**Kick-off: palletizing robot arm with gripper**

Our dealers equip mid-size bottling plants, where people still stack trays by hand. They want a palletizing robot arm from us, complete with its gripper and whatever it has to stand on. We plan 400 a year.

**The work**
- 180 kg at the tool flange, gripper included, at a reach of 3,200 mm from the main axis.
- The load is a row of open trays with loose small bottles: 1,150 mm long, 340 mm deep, 85 mm high, up to 60 kg. The infeed leaves its underside accessible. The trays can't be squeezed from the ends or hung from the top. The bottles bear 800 N in all from above.
- The row must stay level and may drop 20 mm at most when it is set down. A card sheet goes between layers.
- Pallet decks lie 144 mm above the floor, and stacks reach 2,200 mm. Rows are set down 1,600 to 2,500 mm from the main axis, in any direction around the robot.
- 400 rows an hour, over two shifts, each placed within ±2 mm.

**The site**
- Floor space 1,300 mm square. Complete mass up to 2,200 kg.
- Damp hall. Whatever touches trays or bottles must neither rust nor shed paint.
- 400 V three-phase and air at 6 bar. If either fails, arm and row stay where they are.
- The robot works in a fenced cell. If the control fails at teaching speed, the axes that swing the arm must still be held within their travel.

**The dealers**
- They also fit tools of their own, so the tool face follows ISO 9409-1-160-6-M10.
- Their fitters must be able to change any motor on site with hand tools, and find the old positions again without re-teaching the cell.

The designer's answer:

**How high the shoulder must stand**

I start at the tray, because it fixes the heights. The gripper ends 641 mm under the tool flange, and the flange lies 262 mm under the wrist pivot. The pivot must therefore work between 144 + 903 = 1,047 mm above the floor for the first layer and 2,115 + 903 = 3,018 mm for the last.

The reach divides into 350 mm from the main axis to the shoulder, 1,250 mm of upper arm, 1,350 mm of forearm and 250 mm from wrist pivot to flange: 3,200 mm. On the floor, with the shoulder at 750 mm, the pivot gets no higher than 750 + 1,250 + 1,350 × sin 19° = 2,440 mm. Longer arms would cure that, but load the main drives more. A 1,250 mm pedestal lifts the shoulder to 2,000 mm instead. The forearm then points about 100° down at the near edge of the first layer; its linkage allows about 110°.

**Keeping loose bottles level**

A driven tilt axis at the wrist would do it. But it needs a fifth motor, reducer and brake at the end of the arm, and a fault in it could tip the row. I choose two passive parallelograms that share a bell crank at the elbow. That leaves four driven axes.

The payload's weight tips the wrist with 180 × 9.81 × 0.25 = 440 N m. The crank's legs are angled so that neither parallelogram folds flat. The tie rod's lever is shortest with the forearm 19° up: 186 mm, so 2.4 kN. The rear link's is shortest with the upper arm 39° behind upright: 128 mm, so 3.5 kN. A carbon tube 46 x 4 carries the first with 4.5 MPa, and its bonded sockets, 60 mm deep, with 2,400 / (π × 46 × 60) = 0.3 MPa, against some 20 for structural epoxy. The five pinned pivots have pairs of taper roller bearings, set free of play by lock nuts; the crank itself turns on a crossed roller bearing at the elbow.

**Elbow and shoulder**

The elbow could be driven from the column by a rod, but that puts a third linkage beside the two that level. I put the drive at the elbow. Its 83 kg cost 1,020 N m at the shoulder.

Because the wrist stays level, the payload loads the elbow through the forearm's length only: 180 × 9.81 × 1.35 = 2,380 N m. Wrist and forearm bring this to about 3,100 N m. A servomotor with 30 N m lasting torque at a third of top speed gives 30 × 171 × 0.8 = 4,100 N m, and 12,000 N m at peak. At 3,000 rpm the same ratio turns the axis at 105°/s. One motor size serves axes 1 to 3. The flange has a smaller one with 81:1, for 630 N m and 300°/s.

At the shoulder the payload alone asks 180 × 9.81 × 2.6 = 4,590 N m, and all moving masses about 8,900. It needs a counterbalance. Steel springs for 23 to 38 kN over 218 mm of draw would store some 10 kJ, or about 70 kg of wire at 140 J/kg. A hydraulic cylinder with two nitrogen accumulators weighs 19 kg. Its 63/36 ring area of 2,100 mm² gives 38 kN at 180 bar. With the arm level this acts on a 185 mm lever and takes 7,000 N m. With the arm upright the pull passes through the shoulder axis, and the drive alone holds the forearm's 3,100 N m. I estimate that at most 3,700 N m remain for the drive.

**A full circle, and a little more**

Rows may lie in any direction, so axis 1 turns ±185°. A fixed stop can't allow more than a full turn, so a rib in the column pushes a slider along a bar from one polyurethane ring to the other. At the drive's peak of 7,800 N m, 242 mm out, a ring sees 32 kN, or about 9 MPa. Shoulder and elbow have fixed buffers.

The leads rise through a 120 mm bore in axis 1 from a loose coil in the base. From the column, two 50 mm hoses follow the arm.

**Holding trays that can't be squeezed**

Suction and end clamps are ruled out by the trays, so a fork carries the row. Nineteen tines, 6 mm wide and 16 mm high, reach 351 mm beyond a fixed wall. To set the row down, the fork draws back 360 mm and the wall holds the trays. The 460 mm rails leave 368 mm of travel for a 92 mm carriage.

A press plate steadies the bottles. Two 25 mm cylinders give 590 N, and the plate adds about 75. With the row's weight this bends the tines to about 60 MPa, if they share evenly. The plate's front lip, the wall and two side plates enclose the row should it slip. Tines, wall, side plates and press plate are stainless 304; the pads are rubber. Two cups on the wall and two on the fork lift the card sheet. The wall's pair comes down only when the fork is back.

**Making 400 a year**

That number carries patterns for sand castings, but hardly dies of this size. Welded arms would put seams where the load alternates. Base, column and upper arm are ductile iron, for stiffness. Each kilogram at the wrist costs 13 N m at the elbow and 26 at the shoulder, so forearm, crank, rear link and wrist frame are A356. The castings get 1.5° of draft as a rule and 3 mm of stock on machined faces. The forearm's wall is about 8 mm. The upper arm's core leaves through three short windows, not one slot: the 200 mm bridges between them keep the box closed against torsion.

Where reducer and motor sit in one casting, their pilots are finished in line, because both centre the same pinion. The pedestal is a bent and welded 7.94 mm shell. Welding would warp a milled seat, so the top plate is machined loose and levelled on 2 mm of poured epoxy. Covers and gripper plates are laser-cut, pins turned and ground, and the gripper's trusses sawn from 45 mm slotted profile.

**Assembly and the dealer's fitter**

Column, axis 1 reducer and base are joined upside down, turned over and bolted to the pedestal. Upper arm with shoulder reducer, counterbalance, forearm with crank, wrist and linkage follow, then harness and gripper. Each motor is held by four screws and comes out along its axis with its pinion. The arm is propped first, as the brake leaves with the motor, and the shoulder's or elbow's oil is drained. A prop alone can't hold the upper arm: level and without payload, the counterbalance lifts it with 7,000 − (8,900 − 4,590) = 2,690 N m, and with more once the forearm hangs. A lock to the column must hold it both ways against the full 3,700 N m otherwise left to the drive, its strength to be worked out. On every axis a capped gauge finds a notch in the neighbouring link, so zero is found again without the cell.

**Check against the brief**

- Reach 3,200 mm: met. 180 kg: met at the elbow on lasting torque by estimated masses, with 4,100 N m against 3,100. Not shown at the shoulder: 4,100 against 3,700 is too thin a margin for an estimate, and must be worked out again with the thicker wrist frame. At top speed a main motor's lasting torque falls to 2,480 N m, so a loaded, stretched arm can run that fast only for the second that a move takes.
- Stack heights and distances, full circle: met.
- Row size: met, but the raised lip clears an 85 mm tray by only 7 mm. The tines stand out 11 mm in front of a 340 mm row, so rows need a gap of more than that, and the press plate must lift before a row is lowered behind another. Row mass: the gripper comes to about 95 kg, so 155 kg with the row; met by estimate.
- Level row: met by the linkage's geometry, not shown for heat. Over 10 K the aluminium forearm outgrows the carbon tie rod by about 0.25 mm, which moves the tines up to 0.7 mm where rows are set down; to be worked out for the hall's temperatures. Force on the bottles: met at rest, about 665 of 800 N; the blow of the landing plate must be measured and throttled. Drop: not shown. The tines take 16 of the 20 mm, so arm sag and tray heights must be worked out against the 4 mm left.
- Card sheet: cup layout to be tested for sag.
- 400 rows an hour: to be tested. With about 3,000 kg m² at full reach, a 75° swing takes some 1.4 s of the 9 s available. Two such swings a cycle would average 7,800 × √(2.8 / 9) = 4,350 N m, over the lasting 3,100 of axis 1, so each must be slowed to about 1.8 s. The reducers' life over two shifts has to be worked out. The pads' grip at that acceleration is also to be tested.
- ±2 mm: missed where a tray meets the sensor's screw head, which can hold it 2.75 mm off the wall; the sensor's screws must be countersunk flush. Otherwise to be tested. I assume one arcminute of backlash in a reducer; in axis 1 that alone gives 0.9 mm at full reach. Lengthwise the side plates leave 22 mm at each end, so the buyer must say how truly the infeed presents the row.
- Floor space: met, 1,160 mm square. Mass: 1,835 kg budgeted, nearer 1,950 with the pedestal's plates and the gripper added up; to be weighed.
- Rust and paint: met. Only stainless steel and rubber touch trays and bottles. The sensor's screws are stainless too, because one of their heads stands 2.75 mm proud of the wall at tray height, where zinc plating would wear off. So are the screws under the press plate, whose heads end only 1.6 mm above the pads' faces. Damp hall: not shown. Motors, sockets and valves have no protection class yet, and must be ordered with one.
- Power lost: met. The shoulder's brake holds 72 × 171 = 12,300 N m, enough even without the counterbalance. Air lost: to be tested. Piloted check valves keep the press plate down and the fork forward; without its own, only friction under the pressed row would hold the fork. Hand vents on the fork's valves let the trapped air out before a fitter reaches in. The press and cup cylinders have none yet: once the row is taken out, trapped air could still drive the press plate down with up to 590 N, so their valves must get hand vents too.
- Control failure at teaching speed: missed at the elbow, not shown on axis 1, to be tested at the shoulder. The elbow is the weak one: a buffer takes about 5,000 N m at half its height, the drive gives 12,000 at peak, and no steel anvil stands behind the buffer as at the shoulder. Each elbow buffer must get one, and the castings that meet there must be worked out for the peak torque. The buffers also hold the forearm only against the upper arm: with that upright, it could swing past 19° up to 40°, where its parallelogram folds flat and the row may tip. A switch between forearm and crank, independent of the controller, must cut the drives and drop the brakes once the forearm leaves its range of 19° up to 110° down. On axis 1 at full speed the payload alone carries ½ × 180 × 5.9² = 3.1 kJ, and a ring takes about 1 kJ, so that stop must then be renewed. If the control no longer limits motor 1, it gives 12,000 N m like the others, and a ring sees 50 kN; the stop must be worked out for that. The flange axis has only the controller's limit.
- Tool face: met, with six M10 on 160 mm and a 100 mm pilot. Motor change: missed at the shoulder, whose lock has still to be worked out; provided for on the other axes, as is zeroing on all four, and to be tried by a fitter.
- The wrist frame is the casting I trust least. I estimate 43 MPa against a fatigue limit of 59 when the full load swings sideways at 1 g; it needs a load test. That is a factor of only 1.4, and a break would drop the load. The frame must be thickened until about 30 MPa remain, for the factor of 2 usual in such castings; the added weight loads elbow and shoulder.

The model below doesn't have the elbow's anvils, the forearm switch, the shoulder lock, the thicker wrist frame, the hand vents of the press and cup cylinders and the sensor's countersunk screws yet. These six, the missing protection classes and the sums still open above hold up its release.

design.py (build123d, millimetres) builds the pieces and their assembly, and ends with product, the parts list, where each made piece names the folder of its shop programs. Its other words: bodies: what moves as one, the first standing still; joins: how the copies of a body hold; joints: a tree, each at 0 in the pose drawn; after: joints that move first; stops: copies that meet at the end of a range; loops: pins that close a linkage; couples: gears, screws, belts and cables; followers: pushed along until they touch; cables: drawn only; order: each copy with the way it comes from, and how far; show: about six seconds of the product at work; stands: false if it is held, hung or bolted down; mounted: what a wall, door or bench holds; slack: loose by nature, but captive; pushed: stays until it is moved on; yearly: how many are made in a year; spec: the ratings, loads, sizes and flows of such a product; drives: what moves each axis; tools: tool points with their payload; unit: two parts of one bought reducer or screw. Part 1 of 6:

FILE: design.py
"""Four-axis palletizing robot for 180 kg and 3,200 mm of reach, on its pedestal, with a fork gripper.

Links are drawn in their side view: X along the link, Y across it, Z toward the robot's right side.
Base, column and gripper are drawn upright.
"""

import math
from collections import defaultdict, namedtuple
from functools import cache

from build123d import *


Eye = namedtuple("Eye", "x y r")  # in an outline: an arc about this centre; other entries are corners (x, y, radius)
Reducer = namedtuple("Reducer", "length case bore flange flange_from flange_to crank_circle planet hollow offset")  # radii and lengths
Motor = namedtuple("Motor", "square length pilot bolt_circle bolt flange shaft shaft_length key")
Cut = namedtuple("Cut", "kind name face spots d depth cored above pitch", defaults=[0])  # a machined feature

# Shop sizes
STOCK = 3  # on cast faces that are machined
DRAFT = 1.5
LEAD = 0.8  # lead-in of seats
EDGE_BREAK = 0.5  # chamfer round large plates; where a milled face runs out into cast skin, the edge is broken as much by hand
PRESS = 0.06  # interference of bearing cups and pins
PLAY = 0.16  # of pilots that only place a link, on the diameter
FIT = 0.03  # H7/h6 of bearing seats, and of the pilots that centre a pinion in its reducer
GROOVE = 4.763  # width of a milled O-ring groove
LIFTING_DEPTH = 31  # of the threads for hoist rings
PITCH = {3: 0.5, 4: 0.7, 5: 0.8, 6: 1, 8: 1.25, 10: 1.5, 12: 1.75, 16: 2, 20: 2.5, 24: 3}
CLEAR = {3: 3.4, 4: 4.5, 5: 5.5, 6: 6.6, 8: 9, 10: 11, 12: 13.5, 16: 17.5, 20: 22, 24: 25}

# Skeleton
SHOULDER = (350, 750)  # out from axis 1, up from the mounting face
UPPER_ARM = 1250
FOREARM = 1350
WRIST_OUT = 250
FLANGE_DOWN = 262
REAR_LEG = (-395, 285)  # of the bell crank, and the horn on the column
FRONT_LEG = (400, 335)  # of the bell crank, and the horn on the wrist
LINK_PLANE = -95  # the levelling linkage runs left of the forearm
BALANCER_PLANE = 185
TRUNNION = (-330, 645)
LEVER = (-30, 190)  # the balancer's pin on the upper arm
BASE_RANGE, SHOULDER_RANGE, ELBOW_RANGE = (-185, 185), (0, 129), (-19, 161)

AXIS_1 = 48
AXIS_2 = 109  # the upper arm above horizontal
AXIS_3 = 135  # the forearm bent down from the upper arm's line
AXIS_4 = 30
FLANGE_ZERO = -90  # with axis 4 at zero the tines point away from the robot

# Drives: ratios and all inner sizes
MAIN_RATIO, WRIST_RATIO = 171, 81
BASE_GEAR = Reducer(150, 190, 176, 220, 75, 110, 126, 32.25, 69, 170)
SHOULDER_GEAR = Reducer(130, 190, 172, 220, 45, 80, 92, 74.5, 0, 0)
ELBOW_GEAR = Reducer(125, 142, 131, 163, 55, 85, 71, 57.5, 0, 0)
WRIST_GEAR = Reducer(85, 102, 82, 102, 16, 85, 42, 28, 0, 0)
MAIN_MOTOR = Motor(192, 300, 180, 215, 12, 16, 32, 50, 10)
WRIST_MOTOR = Motor(130, 226, 110, 145, 8, 12, 24, 30, 8)
MOTOR_SPIGOT, MOTOR_RECESS = 4, 6.4  # an O-ring of 3 is squeezed between the two
MOTOR_SEALS = {MAIN_MOTOR: (32, 47, 7), WRIST_MOTOR: (24, 40, 7)}  # DIN 3760, in each motor's spigot: the shaft of motor 2 lies in its reducer's oil, and that of the wrist swills against motor 4
O_RINGS = {"Guide tube": (133, 3), "Shoulder": (375, 3), "Hub": (305, 3.5), "Shoulder motor": (174, 3), "Wrist": (159, 3), "Wrist motor": (104, 3)}  # bore, cord
DRAW_BOLTS, DRAW_BOLT_SEAT, SHAFT_THREAD = {"Base": "M8x35", "Shoulder": "M8x70", "Wrist": "M8x50"}, 9, 24  # through each pinion into its motor's shaft
PINION_BEARING, PINION_SEAL, LID_BOSS = (35, 42, 20), (35, 52, 7), 30  # the elbow's long pinion is solid, and runs sealed in its reducer's lid
PINION_HUB, TOOTH_ROOM = 29, 1.8  # radius of that pinion's hub; room in a carrier for the tips of a pinion's teeth
TUBE_SEAL, TUBE_SEAL_TOP = (130, 150, 10), 158  # between the lid of reducer 1 and the guide tube

# End stops. The controller brakes each axis inside its range; buffers and stops that were hit faster than at teaching speed are renewed.
# Axis 1: the drive's peak torque presses a ring buffer squarely, with 9 MPa. Axes 2 and 3: a buffer takes about 5,000 N m at half its height;
# there the lug of axis 2 lands on a steel anvil, which bears the peak torque, with 20 of the counterbalance's stroke to spare.
BUFFER, BUFFER_STUD = (40, 28), (10, 20)  # diameter, length
STOP_ANGLE, STOP_R, STOP_SEAT, STOP_AXIS = 38, 242, 216, 38  # the trailing stop of axis 1, under the shroud
STOP_BAR, STOP_TRAVEL, RING_BUFFER = 40, 72, (80, 50)  # the slider's travel to each side
SLIDER, SLIDER_NOSE = 50.8, (26, 75)  # plate; width of the nose, and its height over the bar
SLIDER_BUSH = (40, 44, 50)  # PTFE-lined, with a friction of 0.1; pushed at its nose, the slider would cock only above 0.25
STOP_RIB, STOP_RIB_FOOT = [(224, -22, 3), (290, -13, 3), (290, 13, 3), (224, 22, 3)], 303  # in the column's skirt; tapered, so that it meets the slider flat
HOLDER_ANGLE, HOLDER_SPREAD, HOLDER_SEAT, HOLDER_PLATE = 202.5, 27.5, 59, 38.1  # the holder of both buffers of axis 2
BUFFER_R, ANVIL_R, ANVIL = 214, 236, 13  # an anvil stands so high over its buffer's seat

# Zeroing: at these angles a probe on each gauge finds the lowest point of a notch in the other link
ZERO_AT = {1: 0, 2: 100, 3: 145, 4: 0}
GAUGES = {1: (292, STOP_ANGLE), 2: (261, 45), 3: (190, 195), 4: (93.5, 0)}  # radius and angle about the axis
GAUGE_REACH, SHORT_GAUGE_REACH, FEELER_GAP, NOTCH, NOTCH_PIN = 124, 30, 1, 8, 11
COLUMN_GAUGE_SEAT, LUG_GAUGE_SEAT = 421, 151  # machined, like the seats of the notches

# Pedestal
PEDESTAL = 960
PEDESTAL_HEIGHT = 1250
PEDESTAL_TOP = 24
PEDESTAL_WALL, PEDESTAL_BEND, PEDESTAL_BODY = 7.94, 13, 930
PEDESTAL_FOOT, PEDESTAL_FOOT_PLATE = 1160, 19.05

# Base
FOOT_R, FOOT_FLAT, FOOT_SEAT, FOOT_BOLT_R = 462, 410, 32, 425
FOOT_PIN, FOOT_PIN_LENGTH, FOOT_PIN_SEAT = 20, 50, 20  # a round dowel places the base, and a diamond pin clocks it
DIAMOND_HEAD, DIAMOND_LAND, DIAMOND_WAIST = 19.93, 3, 14  # takes up 0.2 either way in the distance of the two holes
DIAMOND_SHANK, DIAMOND_SEAT, DIAMOND_TIGHT = 24, 23.5, 0.03  # diameter, length, interference: it stands on the bed, and the base covers its shoulder
BASE_TOP, BASE_PLATE, BASE_BACK, PANEL_HEIGHT = 230, 28, -464, 43
SHROUD_FOOT, SHROUD_TOP, SHROUD_HOLE, SHROUD_SHEET = (384, 88), (344, 296), 306, 1.52  # inside: radius, height
SHROUD_SEAM, SHROUD_SCREWS = 60, (-60, 30, 80)  # angles: of the seam on the base, of the screws from the middle of a half
BASE_SECTION = [(380, -STOCK), (FOOT_R, -STOCK), (FOOT_R - 2, 38, 8), (399, 88, 6), (383.9, 88), (377.4, 122, 4), (360, 122, 20), (196, 218, 20), (166, 218, 4), (164, BASE_TOP + STOCK),
                (66, BASE_TOP + STOCK), (68, 199), (186, 199, 30), (358, 102, 20), (377, 60, 30)]

# Column
NECK_R, NECK_FOOT, DECK_UNDERSIDE, DECK = 300, 300, 392, 425
GEAR_SEAT = BASE_TOP + BASE_GEAR.flange_to
CHEEK_FACE, CHEEK_BOLTS, CHEEK_MOTOR = -20, 50, 85  # y of reducer seat, screw seat and motor seat
CHEEK = [(125, 405, 16), (262, 405, 16), (300, 490, 80), Eye(*SHOULDER, 236), (125, 620, 60)]
RIB = [(-280, 405, 14), (140, 405, 14), (140, 860, 14), (215, 925, 14), (150, 940, 40), (-140, 785, 600), Eye(*TRUNNION, 62)]
BRIM = [(-150, -394, 10), (20, -425, 300), (210, -490, 180), (410, -290, 400), (468, -90, 90), (270, 95, 10), (200, -160, 10), (-150, -235, 10)]
POST_TOP, STRUT_PAD = 765, 996  # seats of the horn
LEDGE_FACE, BOSS_FACE = -358, -12  # y of the faces between which the balancer hangs
HOSE_OUTLET = (205, -200, 470)
CABLE_BORE = 124
HOOD_OUTLET = (268.5, -62, 465)  # for the gripper's lines
FITTING, FITTING_SCREWS = (96, 80), [(-39, -31), (39, -31), (39, 31), (-39, 31)]
HORN = [(-220, POST_TOP - 30, 16), (-100, POST_TOP - 30, 16), (-96, 862, 70), (20, 972, 170), (195, 984, 60), (240, 960, 16), (375, 960, 16), (375, 1026, 16), (100, 1018, 250),
        Eye(SHOULDER[0] + REAR_LEG[0], SHOULDER[1] + REAR_LEG[1], 49), (-88, 982, 20), (-222, 895, 140)]
BRACKET = [(-98, -192, 9), (205, -192, 9), (182, -148, 40), (30, 82, 25), (-36, 82, 22), (-92, -144, 40)]  # about the trunnion
BRACKET_THICK, BRACKET_SCREWS = 38, [(0, -166), (140, -166)]
SHEAR_BUSH = (21, 30, 20)  # DIN 179; round each screw, for the balancer's pull

# Upper arm. Rows: x, y from, y to, z from, z to, and how far the crown is rounded at the first and the second flank, and the underside
ARM_PARTING, ARM_INNER, ARM_HUB_FACE, ARM_HUB_R = 150, 100, 157, 214
ARM_ELBOW, ARM_RECESS, ARM_RING, ARM_COVER = 215, 245, 274, 330  # depths
ARM_WALL = 15
ARM_ROWS = [(-40, -204, 150, 112, 154, 60, 60, 20), (10, -220, 186, 110, 200, 70, 60, 20), (70, -232, 188, 108, 258, 100, 70, 20), (130, -237, 166, 107, 306, 125, 90, 22), (195, -237, 120, 106, 333, 136, 98, 24),
            (290, -230, 92, 108, 333, 135, 66, 26), (500, -208, 92, 116, 333, 125, 54, 26), (750, -176, 106, 128, 333, 107, 54, 26), (970, -144, 114, 137, 333, 88, 50, 26), (1060, -136, 116, 139, 304, 50, 40, 26),
            (1150, -136, 124, 140, 277, 30, 30, 26), (1240, -141, 136, 140, 268, 24, 24, 26)]
ARM_LEVER = [Eye(*LEVER, 58), (50, 72, 200), (175, 22, 22), (250, 50, 18), (125, 182, 200)]
COVER_FROM, COVER_TO, COVER_WIDTH, COVER_SHEET = (195, -40), (975, 4), 112, 1.9
COVER_SCREWS = [(x, y) for x in (16, 300, 515, 764) for y in (-47, 47)]
ARM_PADS = [(88, -78), (240, -78), (88, 76), (240, 76)]  # beside the cover, for customers' fittings
DRAIN_HOLES = (120, 680)  # along the cover, in the wall opposite
WINDOW_R = 34  # the core windows under the cover end in half rounds, and long bridges between them carry the shank's torsion
CORE_WINDOWS = [[(-20, -WINDOW_R, 16), Eye(DRAIN_HOLES[0], 0, WINDOW_R), (-20, WINDOW_R, 16)], [Eye(390, 0, WINDOW_R), Eye(410, 0, WINDOW_R)],
                [Eye(DRAIN_HOLES[1], 0, WINDOW_R), (800, -WINDOW_R, 16), (800, WINDOW_R, 16)]]
THREAD_BLOCK, THREAD_BLOCK_SIDES = [(55, 110, 8), (120, 110, 8), (120, 198, 8), (55, 150, 8)], [(-130, -74), (25, 130)]  # two keep the carrier's threads blind, and so the reducer's oil in
TWIN_CLAMPS, TWIN_SEAT = [(145, -43), (1030, 2)], 208
HOSE_DIP = 8  # of both hoses between the twin clamps
FORK_FROM, FORK_TO, LEVER_FACE = 161, 209, 266
LUG_FOOT, LUG_TOP, LUG_ROOT, LUG_FACE = 58, 154, 194, 11  # stop lugs of axis 2
LUGS = [(-129, 250, -1), (45, 280, 1)]  # angle, tip, and the side that strikes

# Forearm
FOREARM_PARTING, FOREARM_WALL, FOREARM_HUB_R = 10, 7, 176
FOREARM_ROWS = [(20, -152, 168, -46, 112, 50, 50, 40), (130, -120, 196, -44, 110, 50, 55, 40), (250, -64, 201, -38, 102, 55, 60, 40), (400, -25, 190, -32, 90, 55, 65, 40), (520, -7, 176, -32, 82, 55, 62, 38),
                (700, 2, 148, -34, 70, 48, 52, 36), (900, -5, 114, -40, 60, 42, 44, 34), (1100, -22, 84, -47, 53, 36, 38, 32), (1250, -42, 64, -50, 51, 32, 32, 30), (FOREARM, -52, 53, -50, 50, 28, 28, 28)]
FOREARM_HORN = [(-5, -150, 14), (66, -225, 120), Eye(104, -296, 20), (143, -70, 14)]
FOREARM_FACE = ARM_ELBOW - ELBOW_GEAR.flange_to
CRANK_BEARING = (200, 260, 25)
SPIGOT_END = LINK_PLANE - CRANK_BEARING[2] / 2
ELBOW_MOTOR_FLANGE = 38
HOSE_INLET = (240, 112, 108)
FOREARM_CLAMPS = [(345, 132, 98), (475, 102, 90), (1110, 28, 57)]

# Levelling linkage
EYE_R, EYE_WIDTH, FORK_GAP, FORK_WIDTH = 55, 62, 67, 120
WRIST_EYE_R, WRIST_EYE_WIDTH, WRIST_FORK_WIDTH = 62, 132, 190
PIN, PIN_NECK, PIN_HEAD, PIN_RECESS = 40, 50, 76, 13
TAPER_OD, TAPER_WIDTH, TAPER_SEAT = 68, 19, 28  # bearing 32008, and its depth from the eye's face
CAP, CAP_SHEET, CAP_CIRCLE = 102, 3.04, 89
CRANK_PLATE, ROD_BOSS = 44, 56
ROD_PLANE = LINK_PLANE - (ROD_BOSS + FORK_GAP) / 2  # the tie rod hangs on overhung pins
CRANK = [Eye(0, 0, 172), (215, 145, 330), Eye(*FRONT_LEG, 51), (0, 228, 560), Eye(*REAR_LEG, 51), (-345, 208, 30), (-205, 125, 300)]
CRANK_POCKETS = [[(-178, 80, 12), (-135, 140, 150), (-60, 186, 10), (-80, 228, 14), (-165, 250, 40), (-232, 185, 50)], [(-45, 192, 9), (55, 192, 9), (62, 240, 12), (-50, 238, 12)],
                 [(72, 184, 10), (140, 138, 150), (178, 98, 8), (246, 200, 45), (180, 268, 40), (92, 236, 14)]]
CRANK_HOLES = [(-292, 254), (310, 296)]
GREASE_AT, GREASE_LEAN, GREASE_WAY, GREASE_PIPE = 10, 19, 83, 62  # the way to the crank's bearing leans out in front of the plate
LINK_INNER, LINK_OUTER = (-38, 108), (40, 212)  # edges of the rear link at its ends and in its middle
LINK_DEPTH = [(0, 56), (110, 55), (240, 41), (400, 37)]  # x, half depth
ROD_TUBE, ROD_WALL, ROD_END, ROD_SOCKET = 46, 4, 128, 60

# Wrist
BOWL_FOOT, BOWL_BORE, WRIST_MOTOR_FLANGE = -143, 170, 10
TOOL_FLANGE, TOOL_CIRCLE, TOOL_PILOT, TOOL_THREAD, TOOL_PIN = 200, 160, 100, 10, 10  # ISO 9409-1-160-6-M10

# Counterbalance, along X from the trunnions
DRUM_R, DRUM_WALL, DRUM_BACK, DRUM_FRONT, DRUM_PLATE = 152, 4, -178, 340, 12.7
DRUM_RIBS = [(z * 132, y * 90) for z in (-1, 1) for y in (-1, 1)]
YOKE, YOKE_BOSS, DRUM_STUD = 50, 166, 565
BALANCER_STROKE, BALANCER_SHORTEST = 260, 492
EYE_BEARING, EYE_PIN_RECESS = (40, 68, 38), 9  # NNF 5008
EYE_SEAT = BALANCER_PLANE - EYE_BEARING[2] / 2
SERVICE_PORTS = [(0, 76), (0, -76)]  # pressure gauge and filling coupling


# Shapes that the pieces are built from

def polar(r, angle):
    return r * math.cos(math.radians(angle)), r * math.sin(math.radians(angle))


def ring_of(r, count, start=0, centre=(0, 0)):
    return [(centre[0] + x, centre[1] + y) for x, y in (polar(r, start + 360 * k / count) for k in range(count))]


def grid_of(x, y):
    return [(-x, -y), (x, -y), (x, y), (-x, y)]


def outline(nodes, inset=0.0, z=0.0):
    """A closed line of straights and arcs, anticlockwise through corners and round eyes, set in by inset."""
    own = [n.r if isinstance(n, Eye) else 0 for n in nodes]
    at = [Vector(n[0], n[1], z) for n in nodes]
    normals, runs = [], []
    for a, b, ra, rb in zip(at, at[1:] + at[:1], own, own[1:] + own[:1]):
        normals.append(Vector(*polar(1, math.degrees(math.atan2(b.Y - a.Y, b.X - a.X) - math.acos((ra - rb) / (b - a).length)))))
    for k, node in enumerate(nodes):
        before, after = normals[k - 1], normals[k]
        turn = math.copysign(1, before.cross(after).Z)
        if own[k]:
            centre, r, middle = at[k], own[k], (after - before).cross(Vector(0, 0, 1)).normalized()
        else:
            mitre = (before + after) / (1 + before.dot(after))
            r = turn * node[2] if len(node) > 2 else inset
            centre, middle = at[k] - mitre * r, mitre.normalized()
        runs.append([centre + way * (r - inset) for way in (before, middle, after)])
    edges = []
    for node, run, following in zip(nodes, runs, runs[1:] + runs[:1]):
        if len(node) > 2:
            edges.append(Edge.make_three_point_arc(*run))
        edges.append(Edge.make_line(run[2], following[0]))
    return Wire(edges)


def oblong(x0, y0, x1, y1, r):
    return [(x0, y0, r), (x1, y0, r), (x1, y1, r), (x0, y1, r)]


def slab(nodes, z0, z1, parting, edges=(0, 0), draft=DRAFT, on=Plane.XY):
    """A cast plate from z0 to z1, widest at the parting (narrowest with a negative draft), its lower and upper edge rounded."""
    levels = sorted({z0, min(max(parting, z0), z1), z1})
    with BuildPart() as plate:
        loft([Face(outline(nodes, abs(z - parting) * math.tan(math.radians(draft)), z)) for z in levels], ruled=True)
        for end, r in zip((0, -1), edges):
            if r:
                fillet(plate.faces().sort_by(Axis.Z)[end].edges(), r)
    return on.location * plate.part


def turned(section, at=(0, 0), on=Plane.XY):
    """A section of (radius, z) corners, revolved about an axis square to the plane."""
    with BuildPart() as ring:
        revolve(Plane.XZ * Face(outline(section)), Axis.Z)
    return on.location * Pos(*at) * ring.part


def boss(at, r, z0, z1, parting, edge=4, on=Plane.XY, draft=DRAFT):
    """A round cast boss, widest at the parting."""
    r0, r1 = (r - abs(z - parting) * math.tan(math.radians(draft)) for z in (z0, z1))
    return turned([(0, z0), (r0, z0, edge), *[(r, parting)] * (z0 < parting < z1), (r1, z1, edge), (0, z1)], at, on)


def rod(r, z0, z1, at=(0, 0), on=Plane.XY):
    return on.location * Pos(*at, z0) * Solid.make_cylinder(r, z1 - z0)


def block(x0, y0, z0, x1, y1, z1):
    return Pos(x0, y0, z0) * Solid.make_box(x1 - x0, y1 - y0, z1 - z0)


def even(rows, count, along=1):
    """Rows at even steps, on curves that pass through the given rows and never overshoot them."""
    steps = [math.dist(a[:along], b[:along]) for a, b in zip(rows, rows[1:])]
    rates = [[(v - u) / h for u, v in zip(a, b)] for a, b, h in zip(rows, rows[1:], steps)]
    slopes = [rates[0], *([2 * p * q / (p + q) if p * q > 0 else 0 for p, q in zip(a, b)] for a, b in zip(rates, rates[1:])), rates[-1]]
    out = []
    for i in range(count):
        s, k = i * sum(steps) / (count - 1), 0
        while k < len(steps) - 1 and s > steps[k]:
            s, k = s - steps[k], k + 1
        t, h = s / steps[k], steps[k]
        out.append([(1 + 2 * t) * (1 - t) ** 2 * a + t * (1 - t) ** 2 * h * p + t * t * (3 - 2 * t) * b + t * t * (t - 1) * h * q for a, b, p, q in zip(rows[k], rows[k + 1], slopes[k], slopes[k + 1])])
    return out


def crowned(x, y0, y1, z0, z1, first, second, under, parting, full=0.7):
    """A section across X: flanks that lean in from the parting and roll over into a flat crown and a flat underside."""
    edges = []
    for z, widths in ((z1, (first, -second)), (z0, (under, -under))):
        rise = full * (z - parting)
        for y, w in zip((y0, y1), widths):
            lean = math.copysign(rise * math.tan(math.radians(2 * DRAFT)), w)
            edges.append(Edge.make_bezier((x, y, parting), (x, y + lean, parting + rise), (x, y + w * (1 - full), z), (x, y + w, z)))
        edges.append(Edge.make_line((x, y0 + widths[0], z), (x, y1 + widths[1], z)))
    return Face(Wire(edges))


def limb(rows, parting, count=22, full=0.7):
    """A smooth body along X through rows of crowned sections."""
    with BuildPart() as body:
        loft([crowned(*row, parting, full) for row in even(rows, count)])
    return body.part


def room_in(rows, wall):
    return [(x, y0 + wall, y1 - wall, z0 + wall, z1 - wall, *(max(w - wall, 12) for w in rounding)) for x, y0, y1, z0, z1, *rounding in rows]


def strut(rows, r=9, count=14):
    """A bar with round edges that winds through rows: x, y, z, width, thickness, and the way its thickness lies."""
    rows = even(rows, count, along=3)
    sections = []
    for k, row in enumerate(rows):
        way = (Vector(*rows[min(k + 1, count - 1)][:3]) - Vector(*rows[max(k - 1, 0)][:3])).normalized()
        across = Plane(Vector(*row[:3]), Vector(*row[5:]).cross(way), way)
        sections.append(across * Face(outline(oblong(-row[3] / 2, -row[4] / 2, row[3] / 2, row[4] / 2, r))))
    with BuildPart() as bar:
        loft(sections)
    return bar.part


# Machined features. A face is (plane, offset, side): side 1 looks along the plane's normal, -1 against it.

def top(z, on=Plane.XY):
    return on, z, 1


def under(z, on=Plane.XY):
    return on, z, -1


def drilled(name, face, spots, d, depth, above=0):
    return Cut("drill", name, face, spots, d, depth, 0, above)


def reamed(name, face, spots, d, depth):
    return Cut("ream", name, face, spots, d, depth, 0, 0)


def tapped(name, face, spots, d, depth, above=0, pitch=0):
    return Cut("tap", name, face, spots, d, depth, 0, above, pitch or PITCH[d])


def bored(name, face, spots, d, depth, cored=0):
    """A seat with a flat floor and a lead-in; cored: the hole that is there already."""
    return Cut("bore", name, face, spots, d, depth, cored, 0)


def faced(name, face, spots, d, cored=0, above=STOCK):
    """A round or ring-shaped face, cut down from above."""
    return Cut("face", name, face, spots, d, 0, cored, above)


def back_faced(name, face, spots, d, width):
    """A face behind a bore, for a disc cutter that goes through at the first spot and across to the second."""
    return Cut("back", name, face, spots, d, width, 0, 0)


def skimmed(name, face, at, length, above):
    """A flat along X through a spot, for the side of an end mill."""
    return planed(name, face, [(at[0] + end * length / 2, at[1] + 13) for end in (-1, 1)], 26, above)


def lifting_thread(face, spots, d):
    """For a swivel hoist ring, which is screwed in for assembly and transport only."""
    return tapped("lifting thread", face, spots, d, LIFTING_DEPTH, above=STOCK)


def lifting_points(face, spots, d, seat):
    return [faced("hoist ring seat", face, spots, seat), lifting_thread(face, spots, d)]


def notched(face, spots):
    """The shallow cone that the feeler of a zeroing gauge drops into."""
    return drilled("zero notch", face, spots, NOTCH, 1)


def grooved(name, face, spots, bore, cord):
    """A groove in a face, which squeezes its O-ring by a fifth."""
    return Cut("groove", name, face, spots, bore + 2 * GROOVE, 0.8 * cord, bore, 0)


def planed(name, face, spots, d, above=STOCK):
    """A strip of width d between two spots, cut down from above."""
    return Cut("plane", name, face, spots, d, 0, 0, above)


def seats(cut, lift=0.0):
    """Where each hole of a cut begins, with z out of the metal."""
    on, z, side = cut.face
    return [on.location * Pos(x, y, z + side * lift) * Rot(0 if side > 0 else 180, 0, 0) for x, y in cut.spots]


def drill_of(cut):
    """Diameter and depth of the drilled hole."""
    if cut.kind == "tap":
        return round(cut.d - cut.pitch + 0.01, 1), cut.depth + 3 * cut.pitch
    return (round(cut.d, 1) - (0.5 if cut.d > 13 else 0.1), cut.depth + 2) if cut.kind == "ream" else (cut.d, cut.depth)


def removed_by(cut):
    r, up = cut.d / 2, cut.above + 0.5
    if cut.kind in ("plane", "back"):
        on, z, side = cut.face
        return [on.location * Solid.extrude(Face(outline([Eye(*spot, r) for spot in cut.spots], z=z)), (0, 0, side * (-cut.depth or up)))]
    if cut.kind in ("face", "groove"):
        section = [(cut.cored / 2, -cut.depth), (r, -cut.depth), (r, up), (cut.cored / 2, up)]
    elif cut.kind == "bore":
        section = [(0, -cut.depth), (r, -cut.depth), (r, -LEAD), (r + LEAD + up, up), (0, up)]
    else:
        d, deep = drill_of(cut)
        d = cut.d if cut.kind == "ream" else d
        section = [(0, -deep - 0.18 * d), (d / 2, -deep), *[(d / 2, -cut.depth), (r, -cut.depth)] * (d < cut.d), (r, up), (0, up)]
    tool = turned(section)
    return [seat * tool for seat in seats(cut)]


def machined(blank, cuts):
    """The blank with its faces, seats and holes cut."""
    with BuildPart() as piece:
        add(blank)
        for cut in cuts:
            add(removed_by(cut), mode=Mode.SUBTRACT)
    return piece.part


def named(cuts, name):
    return next(cut for cut in cuts if cut.name == name)


def buffer_cuts(faces):
    return [tapped("buffer thread", top(0, face), ORIGIN, BUFFER_STUD[0], BUFFER_STUD[1] + 8) for face in faces]


def eye_cuts(at, width=EYE_WIDTH, r=EYE_R):
    """An eye for two taper roller bearings and their seals."""
    cuts = []
    for face in (top(width / 2), under(-width / 2)):
        cuts += [faced("eye face", face, [at], 2 * r + 4), bored("bearing seat", face, [at], TAPER_OD - PRESS, TAPER_SEAT, cored=60)]
    return cuts


def fork_cuts(spots, width=FORK_WIDTH, r=EYE_R):
    """Capped forks for pivot pins."""
    cuts = []
    for face in (top(width / 2), under(-width / 2)):
        cuts += [faced("ear face", face, spots, 2 * r + 4, above=5), bored("recess", face, spots, PIN_HEAD + 2, PIN_RECESS, cored=40),
                 bored("pin bore", (face[0], face[1] - face[2] * PIN_RECESS, face[2]), spots, PIN_NECK, 15, cored=40),
                 tapped("cap screws", face, [p for at in spots for p in ring_of(CAP_CIRCLE / 2, 4, 0, at)], 5, 10)]
    return cuts


def rod_boss_cuts(on):
    """A boss for an overhung pin of the tie rod."""
    return [*[faced("boss face", face, [FRONT_LEG], 2 * EYE_R + 4) for face in (top(ROD_BOSS / 2, on), under(-ROD_BOSS / 2, on))],
            bored("recess", top(ROD_BOSS / 2, on), [FRONT_LEG], PIN_HEAD + 2, PIN_RECESS, cored=40),
            bored("rod pin bore", top(ROD_BOSS / 2 - PIN_RECESS, on), [FRONT_LEG], PIN_NECK, ROD_BOSS - PIN_RECESS + STOCK + 1, cored=40)]


ORIGIN = [(0, 0)]
SIDE = Plane.XZ  # the side view of an upright piece


# Base

FOOT_BOLTS = [polar(FOOT_BOLT_R, corner + side) for corner in range(45, 360, 90) for side in (-8, 8)]
FOOT_PIN_LINE = -45
FOOT_DOWELS = ring_of(FOOT_BOLT_R, 2, FOOT_PIN_LINE)
BASE_CARRIER_SCREWS = [polar(145, group + step) for group in (30, 150, 270) for step in (-30, -15, 0, 15, 30)]
PLATE_SCREWS = [(y, PANEL_HEIGHT + z) for y, z in grid_of(156, 26)]
SHROUD_LEAN = math.degrees(math.atan2(SHROUD_FOOT[0] - SHROUD_TOP[0], SHROUD_TOP[1] - SHROUD_FOOT[1]))
SHROUD_FACES = [Plane(Rot(0, 0, a) * Pos(SHROUD_FOOT[0], 0, SHROUD_FOOT[1]) * Rot(0, 90 - SHROUD_LEAN, 0) * Pos(-14, 0, 0)) for a in SHROUD_SCREWS]
SHROUD_HALVES = [Rot(0, 0, SHROUD_SEAM + side) for side in (-90, 90)]
STOP_PLACE, STOP_SCREWS = Rot(0, 0, STOP_ANGLE) * Pos(STOP_R, 0, STOP_SEAT), [(-55, -160), (-55, 160), (80, -60), (80, 60)]
PANEL_TOP = 86
BASE_CUTS = [
    faced("mounting face", under(0), ORIGIN, 1010, cored=730),
    faced("screw seat", under(BASE_TOP - BASE_PLATE), ORIGIN, 330, cored=250),
    drilled("carrier screws", under(BASE_TOP - BASE_PLATE), BASE_CARRIER_SCREWS, CLEAR[16], BASE_PLATE + 4),
    drilled("foot bolts", under(0), FOOT_BOLTS, CLEAR[24], FOOT_SEAT + 4),
    reamed("dowel holes", under(0), FOOT_DOWELS, FOOT_PIN, FOOT_SEAT + 4),
    faced("carrier seat", top(BASE_TOP), ORIGIN, 340, cored=120),
    bored("guide tube seat", top(BASE_TOP), ORIGIN, 150 + PLAY, 8.2, cored=130),
    faced("washer seats", top(FOOT_SEAT), FOOT_BOLTS, 46),
    faced("stop seats", top(0, Plane(STOP_PLACE)), STOP_SCREWS, 50),
    tapped("stop screws", top(0, Plane(STOP_PLACE)), STOP_SCREWS, 16, 36, above=STOCK),
    tapped("jacking and lifting thread", top(FOOT_SEAT + STOCK), [(FOOT_BOLT_R + 5, 0)], 16, 42),
    *lifting_points(top(PANEL_TOP - 2), [(-428, -155), (-428, 155)], 12, 32),
    planed("connector face", under(BASE_BACK, Plane.YZ), [(-175, PANEL_HEIGHT), (175, PANEL_HEIGHT)], 100),
    tapped("plate screws", under(BASE_BACK, Plane.YZ), PLATE_SCREWS, 6, 14),
    *[tapped("shroud screw", top(0, Plane(half * face.location)), ORIGIN, 6, 26) for half in SHROUD_HALVES for face in SHROUD_FACES],
]


@cache
def base_casting():
    with BuildPart() as base:
        add(turned(BASE_SECTION))
        add(slab(oblong(-500, -FOOT_FLAT, 500, FOOT_FLAT, 20), -STOCK - 1, BASE_TOP + 10, -STOCK - 1), mode=Mode.INTERSECT)
        add(slab(oblong(BASE_BACK - STOCK, -172, -372, 172, 9), -STOCK, PANEL_TOP, -STOCK, (0, 4)))  # connector housing
        add(slab(oblong(-140, 16, 140, 70, 10), BASE_BACK - 10, -330, BASE_BACK - 10, draft=0, on=Plane.YZ), mode=Mode.SUBTRACT)
        bolt_pocket = [(396, -88, 14), (480, -96, 14), (480, 96, 14), (396, 88, 14), (393, 55, 60), (401, 0, 200), (393, -55, 60)]
        with PolarLocations(0, 4, 45):
            add(slab(bolt_pocket, FOOT_SEAT + STOCK, 100, 100, (4, 0)), mode=Mode.SUBTRACT)
            add(slab([(200, 172), (352, 30), (385, 30), (366, 108), (200, 202)], -7, 7, 0, on=SIDE))  # ribs
        add(slab(oblong(402, -30, 490, 30, 24), FOOT_SEAT + STOCK, 100, 100, (4, 0)), mode=Mode.SUBTRACT)
        add([boss(spot, 22, foot, STOCK, foot, 2, Plane(STOP_PLACE)) for spot, foot in zip(STOP_SCREWS, (-44, -44, -92, -92))])
    return base.part


def make_base():
    return machined(base_casting(), BASE_CUTS)


# Trailing stop: the column's rib pushes it along a bar from one ring buffer to the other, which gives axis 1 its ten degrees over a full turn

STOP_HEIGHT, STOP_EAR, STOP_GUIDE, STOP_BACK = 75, 24, RING_BUFFER[0] / 2 + 1, 64
STOP_POST, STOP_END = STOP_TRAVEL + SLIDER / 2 + RING_BUFFER[1], 176  # inner and outer face of a post
STOP_PIN, STOP_PIN_AT = (12, 60), (0, 161)  # across the bar
STOP_NOTCH, STOP_NOTCH_SEAT = [(GAUGES[1][0] - STOP_R, 0)], COLUMN_GAUGE_SEAT - GAUGE_REACH - FEELER_GAP - NOTCH_PIN - STOP_SEAT
STOP_BLOCK_CUTS = [
    planed("foot", under(0), [(12, -150), (12, 150)], 190),
    planed("guide face", top(-0.5), [(STOP_GUIDE - 10.5, -106), (STOP_GUIDE - 10.5, 106)], 21, above=STOP_HEIGHT + 1),
    *[planed("buffer seat", top(-0.5), [(x, end * (STOP_POST - 10.5)) for x in (-38, 40)], 21, above=STOP_HEIGHT + 1) for end in (-1, 1)],
    faced("pin seat", top(STOP_NOTCH_SEAT), STOP_NOTCH, 40, above=STOP_HEIGHT - STOP_NOTCH_SEAT),
    faced("screw seats", top(STOP_EAR), STOP_SCREWS, 31),
    drilled("screws", top(STOP_EAR), STOP_SCREWS, CLEAR[16], STOP_EAR + 1),
    tapped("notch pin", top(STOP_NOTCH_SEAT), STOP_NOTCH, 8, 14),
    *[drilled("bar seat", face, [(0, STOP_AXIS)], STOP_BAR + 0.5, STOP_END - STOP_POST + 1) for face in (top(STOP_END, SIDE), under(-STOP_END, SIDE))],
    reamed("cross pin", top(STOP_HEIGHT), [STOP_PIN_AT], STOP_PIN[0], STOP_HEIGHT + 1),
]


@cache
def stop_block_casting():
    post, guide = STOP_POST - 5, STOP_GUIDE - 5
    half = [(STOP_BACK, 142, 20), (44, STOP_END, 8), (-38, STOP_END, 5), (-38, post, 5), (47, post, 4), (47, 106, 6), (guide, 96, 6)]
    with BuildPart() as stop:
        add(slab(half + [(x, -y, r) for x, y, r in half[::-1]], -STOCK, STOP_HEIGHT, -STOCK))
        for x, y in STOP_SCREWS:
            add(slab([Eye(x, y, 15), Eye(x - math.copysign(22, x), y, 15)], -STOCK, STOP_EAR + STOCK, -STOCK))
    return stop.part


def make_stop_block():
    return machined(stop_block_casting(), STOP_BLOCK_CUTS)


SLIDER_CUTS = [
    bored("bush seat", top(SLIDER), ORIGIN, SLIDER_BUSH[1] - PRESS, SLIDER + 1),
    planed("guide flat", top(RING_BUFFER[0] / 2, Plane.YZ), [(-40, SLIDER / 2), (40, SLIDER / 2)], 70, above=2),
]


def trailing_stop_blank():
    """Its flat runs along the block's guide face and keeps the nose upright."""
    r, (width, height) = RING_BUFFER[0] / 2, SLIDER_NOSE
    return plate([(-r, -r, 36), (r + 2, -r, 4), (r + 2, r - 2, 4), (width / 2, r - 2, 8), (width / 2, height, 4), (-width / 2, height, 4), (-width / 2, r - 2, 12), (-r, 18, 20)], SLIDER)


def make_trailing_stop():
    return machined(trailing_stop_blank(), SLIDER_CUTS)


STOP_BAR_CUTS = [drilled("cross pin", top(STOP_BAR / 2), [STOP_PIN_AT], STOP_PIN[0] + 0.5, STOP_BAR + 1)]


def make_stop_bar():
    return machined(rod(STOP_BAR / 2, -STOP_END, STOP_END, on=SIDE), STOP_BAR_CUTS)


# Rotating column, with its horn and the balancer's bracket

BASE_CASE_SCREWS = [p for p in ring_of(205, 24, 7.5) if p[1] < 150]
SHOULDER_CASE_SCREWS = ring_of(205, 20, 9)
HORN_FOOT_SCREWS, HORN_STRUT_SCREWS = [(-195, 146), (-135, 146)], [(300, 95), (345, 95)]
HORN_DOWEL, COLUMN_EARTH = (-165, 95), (104, 54)
LEDGE_SCREWS = [(TRUNNION[0] + x, TRUNNION[1] + z) for x, z in BRACKET_SCREWS]
SHEAR_SEAT = SHEAR_BUSH[2] / 2
BOX_AT, BOX_FACE = (-165, 600), 172  # the converter box on the post
COLUMN_CLAMP = (388, -150, 392)
HOLDER_PLACE = SIDE.location * Pos(*SHOULDER, HOLDER_SEAT) * Rot(0, 0, HOLDER_ANGLE)
HOLDER_SCREWS, HOLDER_DOWEL, HOLDER_DOWEL_SEAT = [(262, -45), (262, 45)], [(262, 0)], 22  # the blows of both lugs aim at the dowel
CHEEK_LIFT, DECK_LIFT, LEDGE_LIFT = (SHOULDER[0], 25, STRUT_PAD), (-263, 82, 455), (-250, -330, 500)  # round the centre of gravity
COLUMN_GAUGE = polar(*GAUGES[1])
SHOULDER_NOTCH, NOTCH_SEAT = ring_of(GAUGES[2][0], 1, GAUGES[2][1] + ZERO_AT[2], SHOULDER), LUG_GAUGE_SEAT - GAUGE_REACH - FEELER_GAP - NOTCH_PIN
BASE_FILLER = (50, BASE_GEAR.length + 10)  # in the side of the reducer's motor flange
COLUMN_CUTS = [
    faced("reducer seat", under(GEAR_SEAT), ORIGIN, 444, cored=360),
    bored("reducer pilot", under(GEAR_SEAT), ORIGIN, 2 * BASE_GEAR.case + PLAY, 42, cored=370),
    tapped("base case screws", under(GEAR_SEAT), BASE_CASE_SCREWS, 12, 24),
    faced("shoulder seat", top(-CHEEK_FACE, SIDE), [SHOULDER], 446, cored=360),
    bored("shoulder pilot", top(-CHEEK_FACE, SIDE), [SHOULDER], 2 * SHOULDER_GEAR.case + FIT, 51, cored=368),
    faced("trunnion boss", top(-BOSS_FACE, SIDE), [TRUNNION], 90),
    bored("bush seat", top(-BOSS_FACE, SIDE), [TRUNNION], 44, 50),
    planed("bracket seat", top(-LEDGE_FACE, SIDE), [(-370, 470), (-135, 470)], 80, above=48),
    bored("shear bush seats", top(-LEDGE_FACE, SIDE), LEDGE_SCREWS, SHEAR_BUSH[1] + 0.08, SHEAR_SEAT + 1),
    tapped("bracket screws", top(-LEDGE_FACE - SHEAR_SEAT - 1, SIDE), LEDGE_SCREWS, 20, 30),
    tapped("fitting screws", top(-HOSE_OUTLET[1], SIDE), [(HOSE_OUTLET[0] + x, HOSE_OUTLET[2] + z) for x, z in FITTING_SCREWS], 6, 20),
    faced("motor seat", under(-CHEEK_MOTOR, SIDE), [SHOULDER], 274, cored=164),
    bored("motor pilot", under(-CHEEK_MOTOR, SIDE), [SHOULDER], MAIN_MOTOR.pilot + FIT, MOTOR_RECESS, cored=168),
    tapped("motor screws", under(-CHEEK_MOTOR, SIDE), ring_of(MAIN_MOTOR.bolt_circle / 2, 4, 45, SHOULDER), 12, 22),
    faced("screw seat", under(-CHEEK_BOLTS, SIDE), [SHOULDER], 432, cored=388),
    drilled("shoulder case screws", under(-CHEEK_BOLTS, SIDE), [(SHOULDER[0] + x, SHOULDER[1] + z) for x, z in SHOULDER_CASE_SCREWS], CLEAR[12], 74),
    planed("box seat", under(-BOX_FACE, SIDE), [(BOX_AT[0], 500), (BOX_AT[0], 760)], 140),
    tapped("box screws", under(-BOX_FACE, SIDE), [(BOX_AT[0] + x, BOX_AT[1] + z) for x, z in grid_of(48, 70)], 5, 12),
    planed("horn seat", top(POST_TOP), [(-230, 110), (-100, 110)], 136),
    planed("strut seat", top(STRUT_PAD), [(275, 95), (370, 95)], 80),
    tapped("horn foot screws", top(POST_TOP), HORN_FOOT_SCREWS, 16, 38),
    reamed("horn dowel", top(POST_TOP), [HORN_DOWEL], 12, 16),
    tapped("horn strut screws", top(STRUT_PAD), HORN_STRUT_SCREWS, 16, 38),
    tapped("clamp screws", top(COLUMN_CLAMP[2]), ring_of(39, 2, 0, COLUMN_CLAMP), 6, 14),
    planed("holder seat", top(0, Plane(HOLDER_PLACE)), [(257, -60), (257, 60)], 80),
    tapped("holder screws", top(0, Plane(HOLDER_PLACE)), HOLDER_SCREWS, 20, 41),
    reamed("holder dowel", top(0, Plane(HOLDER_PLACE)), HOLDER_DOWEL, 20, HOLDER_SEAT + 36),  # through the rib, so that the dowel can be driven out
    *lifting_points(top(CHEEK_LIFT[2]), [CHEEK_LIFT[:2]], 16, 48),
    skimmed("hoist ring seat", under(22 - DECK_LIFT[1], SIDE), DECK_LIFT[::2], 42, 44),
    skimmed("hoist ring seat", top(-LEDGE_LIFT[1] - 20, SIDE), LEDGE_LIFT[::2], 38, 52),
    *[lifting_thread(top(z), [(x, y)], 16) for x, y, z in (DECK_LIFT, LEDGE_LIFT)],
    drilled("way to the oil filler", under(-NECK_R - 3, SIDE), [(BASE_FILLER[0], BASE_TOP + BASE_FILLER[1])], 18, 36),
    tapped("earth screw", top(DECK), [COLUMN_EARTH], 8, 14),
    skimmed("gauge seat", under(14 - COLUMN_GAUGE[1], SIDE), (COLUMN_GAUGE[0], COLUMN_GAUGE_SEAT), 28, 32),
    tapped("gauge thread", top(COLUMN_GAUGE_SEAT), [COLUMN_GAUGE], 8, 16),
    drilled("feeler guide", top(COLUMN_GAUGE_SEAT), [COLUMN_GAUGE], 6.8, 52),
    drilled("feeler hole", under(NECK_FOOT), [COLUMN_GAUGE], 9, 70),
    faced("pin seat", top(NOTCH_SEAT, SIDE), SHOULDER_NOTCH, 20),
    tapped("notch pin", top(NOTCH_SEAT, SIDE), SHOULDER_NOTCH, 8, 14),
]

def brim():
    """The tray under the hose loop: a cone that runs out into a flat lip, which sweeps up to the bracket."""
    with BuildPart() as lip:
        add(slab([(-200, 490), (40, 338, 260), (500, 338), (500, 358), (46, 358, 240), (-200, 514)], -120, 520, -120, draft=0, on=SIDE))
        add(slab(BRIM, 330, 520, 330), mode=Mode.INTERSECT)
        fillet([e for e in lip.edges() if abs(e.tangent_at(0.5).Z) < 0.9], 4)
    with BuildPart() as tray:
        add(turned([(280, 345), (420, 345), (420, 352), (300, DECK - 2, 30), (280, DECK - 2)]))
        add(slab([(-200, 502), (43, 348, 250), (500, 348), (500, 520), (-200, 520)], -120, 520, -120, draft=0, on=SIDE), mode=Mode.INTERSECT)
        add(slab([(-200, -520), (520, -520), (500, -135), (215, 130), (-200, 130)], 340, 430, 340, draft=8), mode=Mode.INTERSECT)
        add(lip.part)
        add(rod(NECK_R - 12, 300, 405), mode=Mode.SUBTRACT)
    return tray.part


@cache
def column_casting():
    x, y, z = HOSE_OUTLET
    with BuildPart() as column:
        add(turned([(CABLE_BORE / 2, DECK_UNDERSIDE), (184, DECK_UNDERSIDE, 6), (187, GEAR_SEAT - STOCK), (226, GEAR_SEAT - STOCK), (229, 400, 10), (278, 400, 10), (283, NECK_FOOT, 3),
                    (NECK_R + 3, NECK_FOOT, 3), (NECK_R, DECK, 24), (CABLE_BORE / 2, DECK, 8)]))
        add(brim())
        add(slab(CHEEK, -112, -CHEEK_FACE - 2, -40, (10, 10), on=SIDE))
        add(boss(SHOULDER, 222, 0, -CHEEK_FACE + STOCK, 0, 2, SIDE))
        add(slab(RIB, -34, 4, -15, (8, 8), on=SIDE))
        add(boss(SHOULDER_NOTCH[0], 24, 0, NOTCH_SEAT + STOCK, 0, 5, SIDE))
        add(boss(TRUNNION, 42, 0, -BOSS_FACE + STOCK, 0, 2, SIDE))
        add(slab(oblong(-226, 410, -104, POST_TOP + STOCK, 6), -BOX_FACE + 1, -24, -24, draft=0, on=SIDE))  # post under the horn
        add(slab(oblong(-224, 495, -106, 705, 6), -BOX_FACE - STOCK, -BOX_FACE + 4, -BOX_FACE + 4, on=SIDE))
        add(slab([(-366, -350, 14), (-128, -350, 14), (-84, -236, 20), (-262, -36, 14), (-318, -200, 200)], 394, DECK + 17, 394, (6, 10)))  # outrigger
        add(slab(oblong(-368, 402, -132, 503, 14), 300, -LEDGE_FACE + STOCK, 340, (12, 0), on=SIDE))
        add(slab(oblong(-292, -262, -250, -215, 10), 330, 405, 405, (5, 0), draft=5))  # lug for a customer's range limiter
        add(slab(STOP_RIB, STOP_RIB_FOOT, 408, STOP_RIB_FOOT, draft=-1, on=Plane(Rot(0, 0, STOP_ANGLE + 180))))  # rib that meets the trailing stop
        add(boss(COLUMN_GAUGE, 14, 385, DECK - 1, 385, 2))  # under the zeroing gauge
        add([boss((x, y), 22, z - 45, z + STOCK, z - 45, 2) for x, y, z in (CHEEK_LIFT, DECK_LIFT)])
        add([boss((along, LEDGE_FACE), 17, 418, 438, 438) for along in (-285, -235)])  # lugs under the bracket
        add(boss((150, -446), 16, 322, 345, 345))  # lug under the brim
        add(slab(oblong(272, 68, 372, 122, 12), 968, STRUT_PAD + STOCK, 968))
        add(slab([(10, 403, 9), (x + 66, 403, 9), (x + 60, z + 46, 22), (130, z + 46, 70), (62, 426, 60), (10, 422, 9)], -10, -y, -10, (0, 8), draft=0, on=SIDE))  # hood over the harness
        add(slab([Eye(COLUMN_CLAMP[0] - 34, COLUMN_CLAMP[1], 18), Eye(COLUMN_CLAMP[0] + 34, COLUMN_CLAMP[1], 18)], 345, COLUMN_CLAMP[2], 345))
        add(slab([(100, 410), (225, 410), (225, 430, 10), (100, 590)], 140, 162, 151, on=Plane.YZ))  # buttress
        add(slab(oblong(225, -70, 289, 70, 14), -HOLDER_SEAT, STOCK, -HOLDER_SEAT, on=Plane(HOLDER_PLACE)))  # pad of the buffer holder
        add(turned([(0, -130), (223, -130), (219, -CHEEK_BOLTS - STOCK, 3), (131, -CHEEK_BOLTS - STOCK, 6), (129, -CHEEK_MOTOR - STOCK), (85, -CHEEK_MOTOR - STOCK), (84, -46, 6), (60, -46), (60, -33), (185, -33, 3), (187, 30), (0, 30)],
                   SHOULDER, SIDE), mode=Mode.SUBTRACT)  # gear room and motor well
        add(slab([(154, 436, 10), (250, 436, 10), (278, 505, 10), (154, 590, 10)], -120, -8, -120, (0, 6), on=SIDE), mode=Mode.SUBTRACT)
        add(slab(oblong(-202, 440, -128, 735, 16), -BOX_FACE - 10, -45, -BOX_FACE - 10, (0, 8), on=SIDE), mode=Mode.SUBTRACT)
        add(slab(oblong(47, 462, 71, 518, 9), -150, -98, -98, draft=0, on=Plane.YZ), mode=Mode.SUBTRACT)  # way for the resolver leads
        add(slab([(-85, DECK), (85, DECK), (85, 600, 70), (-85, 600, 70)], -40, 12, -40, draft=0, on=SIDE), mode=Mode.SUBTRACT)  # arch over the cable bore
        add(slab([(86, DECK + 3, 7), (x + 48, DECK + 3, 7), (x + 46, z + 30, 22), (138, z + 30, 50)], 12, -y - 16, 12, (5, 5), draft=0, on=SIDE), mode=Mode.SUBTRACT)
        add(slab(oblong(-92, DECK + 12, -34, z + 22, 14), 40, 170, 40, draft=0, on=Plane.YZ), mode=Mode.SUBTRACT)
        add(rod(59, 400, DECK + 20), mode=Mode.SUBTRACT)
        add(rod(22, -y - 20, -y + 5, (x, z), SIDE), mode=Mode.SUBTRACT)
        add(rod(18, x + 40, x + 70, HOOD_OUTLET[1:], Plane.YZ), mode=Mode.SUBTRACT)
        add(slab(oblong(-99, BASE_GEAR.offset - 99, 99, BASE_GEAR.offset + 99, 26), 320, DECK + 5, 320, draft=-DRAFT), mode=Mode.SUBTRACT)  # opening for motor 1
    return column.part


def make_column():
    return machined(column_casting(), COLUMN_CUTS)


HOLDER_FACES = [Plane(Rot(0, 0, side * HOLDER_SPREAD) * Pos(BUFFER_R, -side * (LUG_FACE + BUFFER[1]), HOLDER_PLATE / 2) * Rot(-side * 90, 0, 0)) for side in (-1, 1)]
HOLDER_CUTS = [
    *[planed("buffer seat", top(0, face), [(0, -22), (0, 22)], 2 * (ANVIL_R - BUFFER_R), above=ANVIL + 2) for face in HOLDER_FACES],
    *[planed("anvil", top(ANVIL, face), [(35, -22), (35, 22)], 32, above=2) for face in HOLDER_FACES],
    *buffer_cuts(HOLDER_FACES),
    faced("screw seats", top(24), HOLDER_SCREWS, 33, above=HOLDER_PLATE - 24),
    drilled("screws", top(24), HOLDER_SCREWS, CLEAR[20], 25),
    reamed("dowel hole", top(HOLDER_PLATE), HOLDER_DOWEL, 20, HOLDER_PLATE + 1),
]


def buffer_holder_blank():
    flank = [(ANVIL_R + 21, ANVIL + 2), (ANVIL_R - 2, ANVIL + 2), (ANVIL_R - 2, 2), (BUFFER_R - BUFFER[0] / 2, 2)]  # radius, and height over the buffer's seat
    half = [(286, 66, 12), *[(*tuple(HOLDER_FACES[1].from_local_coords((r - BUFFER_R, 0, z)))[:2], 3) for r, z in flank]]
    return plate([*half, (198, 0, 120), *[(x, -y, r) for x, y, r in half[::-1]]], HOLDER_PLATE)


def make_buffer_holder():
    return machined(buffer_holder_blank(), HOLDER_CUTS)


HORN_EYE = (SHOULDER[0] + REAR_LEG[0], SHOULDER[1] + REAR_LEG[1])
PLAN = Plane(origin=(0, 0, 0), x_dir=(1, 0, 0), z_dir=(0, 1, 0))  # a link seen from above
HORN_FOOT, HORN_STRUT = 26, 26
HORN_CUTS = [
    *eye_cuts(HORN_EYE),
    planed("foot", under(POST_TOP, PLAN), [(-215, 22), (-105, 22)], 125),
    planed("strut foot", under(STRUT_PAD, PLAN), [(290, 0), (370, 0)], 80),
    drilled("foot screws", under(POST_TOP, PLAN), [(x, y + LINK_PLANE) for x, y in HORN_FOOT_SCREWS], CLEAR[16], 32),
    drilled("strut screws", under(STRUT_PAD, PLAN), [(x, y + LINK_PLANE) for x, y in HORN_STRUT_SCREWS], CLEAR[16], 32),
    reamed("dowel hole", under(POST_TOP, PLAN), [(HORN_DOWEL[0], HORN_DOWEL[1] + LINK_PLANE)], 12, 16),
    faced("foot screw seats", top(POST_TOP + HORN_FOOT, PLAN), [(x, y + LINK_PLANE) for x, y in HORN_FOOT_SCREWS], 28),
    faced("strut screw seats", top(STRUT_PAD + HORN_STRUT, PLAN), [(x, y + LINK_PLANE) for x, y in HORN_STRUT_SCREWS], 28, above=5),
]


@cache
def horn_casting():
    with BuildPart() as horn:
        add(slab(HORN, -27, 27, 0, (14, 14)))
        for under_foot in (oblong(-300, 700, 0, POST_TOP - STOCK, 5), [(150, 940), (400, 940), (400, STRUT_PAD - STOCK), (240, STRUT_PAD - STOCK, 60), (150, 976)]):
            add(slab(under_foot, -40, 40, 0, draft=-1), mode=Mode.SUBTRACT)
        add(slab(oblong(-220, POST_TOP - STOCK, -104, POST_TOP + HORN_FOOT + STOCK, 3), -72, 0, 0, draft=1))  # foot flange
        add(boss(HORN_EYE, EYE_R - 2, -EYE_WIDTH / 2 - STOCK, EYE_WIDTH / 2 + STOCK, 0))
        add(boss(HORN_EYE, 31, -45, 45, 0, draft=-DRAFT), mode=Mode.SUBTRACT)
        flute = [(12, 978, 9), (150, 1000, 7), (20, 1028, 9)]
        add([slab(flute, 19, 35, 35, (4, 0), 6), slab(flute, -35, -19, -35, (0, 4), 6)], mode=Mode.SUBTRACT)
        add(slab(oblong(-235, 850, -188, 880, 8), 12, 35, 35, (3, 0)), mode=Mode.SUBTRACT)  # notch in the leg
    return horn.part


def make_horn():
    return machined(horn_casting(), HORN_CUTS)


BRACKET_CUTS = [
    planed("back", under(0), [(0, -30), (60, -140)], 340),
    bored("bush seat", under(0), ORIGIN, 44, BRACKET_THICK + 1),
    drilled("screws", under(0), BRACKET_SCREWS, CLEAR[20], 46),
    bored("shear bush seats", under(0), BRACKET_SCREWS, SHEAR_BUSH[1], SHEAR_SEAT),
    faced("screw seats", top(24), BRACKET_SCREWS, 36, above=20),
    *lifting_points(top(79, PLAN), [(-3, -BRACKET_THICK / 2)], 16, 80),  # the whole robot hangs here, on the column's cheek and on its deck
]


@cache
def bracket_casting():
    with BuildPart() as bracket:
        add(slab(BRACKET, -STOCK, BRACKET_THICK, -STOCK, (0, 7)))
        add(slab([(-100, -194, 7), (209, -194, 7), (182, -144, 7), (-95, -144, 7)], -STOCK, BRACKET_THICK + 2, -STOCK, (0, 3)))
        for x, y in BRACKET_SCREWS:
            add(slab([(x - 27, y - 24, 22), (x + 27, y - 24, 22), (x + 27, y + 25, 6), (x - 27, y + 25, 6)], 30, BRACKET_THICK + 6, 30, (0, 3)))
    return bracket.part


def make_bracket():
    return machined(bracket_casting(), BRACKET_CUTS)


# Upper arm

ELBOW = (UPPER_ARM, 0)
ELBOW_GROUPS, ELBOW_STOP = (67, 187, 307), 153
ELBOW_LARGE = [polar(88, group + 18 * k) for group in ELBOW_GROUPS for k in (-2, -1, 0, 1, 2)]
ELBOW_SMALL = [polar(110, group + 18 * k) for group in ELBOW_GROUPS for k in (-1.5, -0.5, 0.5, 1.5)]
SHOULDER_CARRIER_SCREWS = [polar(138, group + 12 * k) for group in (60, 180, 300) for k in (-1.5, -0.5, 0.5, 1.5)] + ring_of(105, 3, 60)
COVER_PLACE = Pos(*COVER_FROM, ARM_COVER) * Rot(0, 0, math.degrees(math.atan2(COVER_TO[1] - COVER_FROM[1], COVER_TO[0] - COVER_FROM[0])))
COVER_LENGTH = round(math.dist(COVER_FROM, COVER_TO))
LUG_GAUGE, ELBOW_GAUGE = [polar(*GAUGES[2])], ring_of(GAUGES[3][0], 1, GAUGES[3][1], ELBOW)
ELBOW_GAUGE_SEAT = TWIN_SEAT + 1
ARM_NOSE, NOSE_SEAT = Pos(*ELBOW) * Rot(0, 0, -7), 181
ARM_LIFTS = [(420, -65, 104), (780, -30, 120)]  # the arm is lifted by its nose and its inner wall
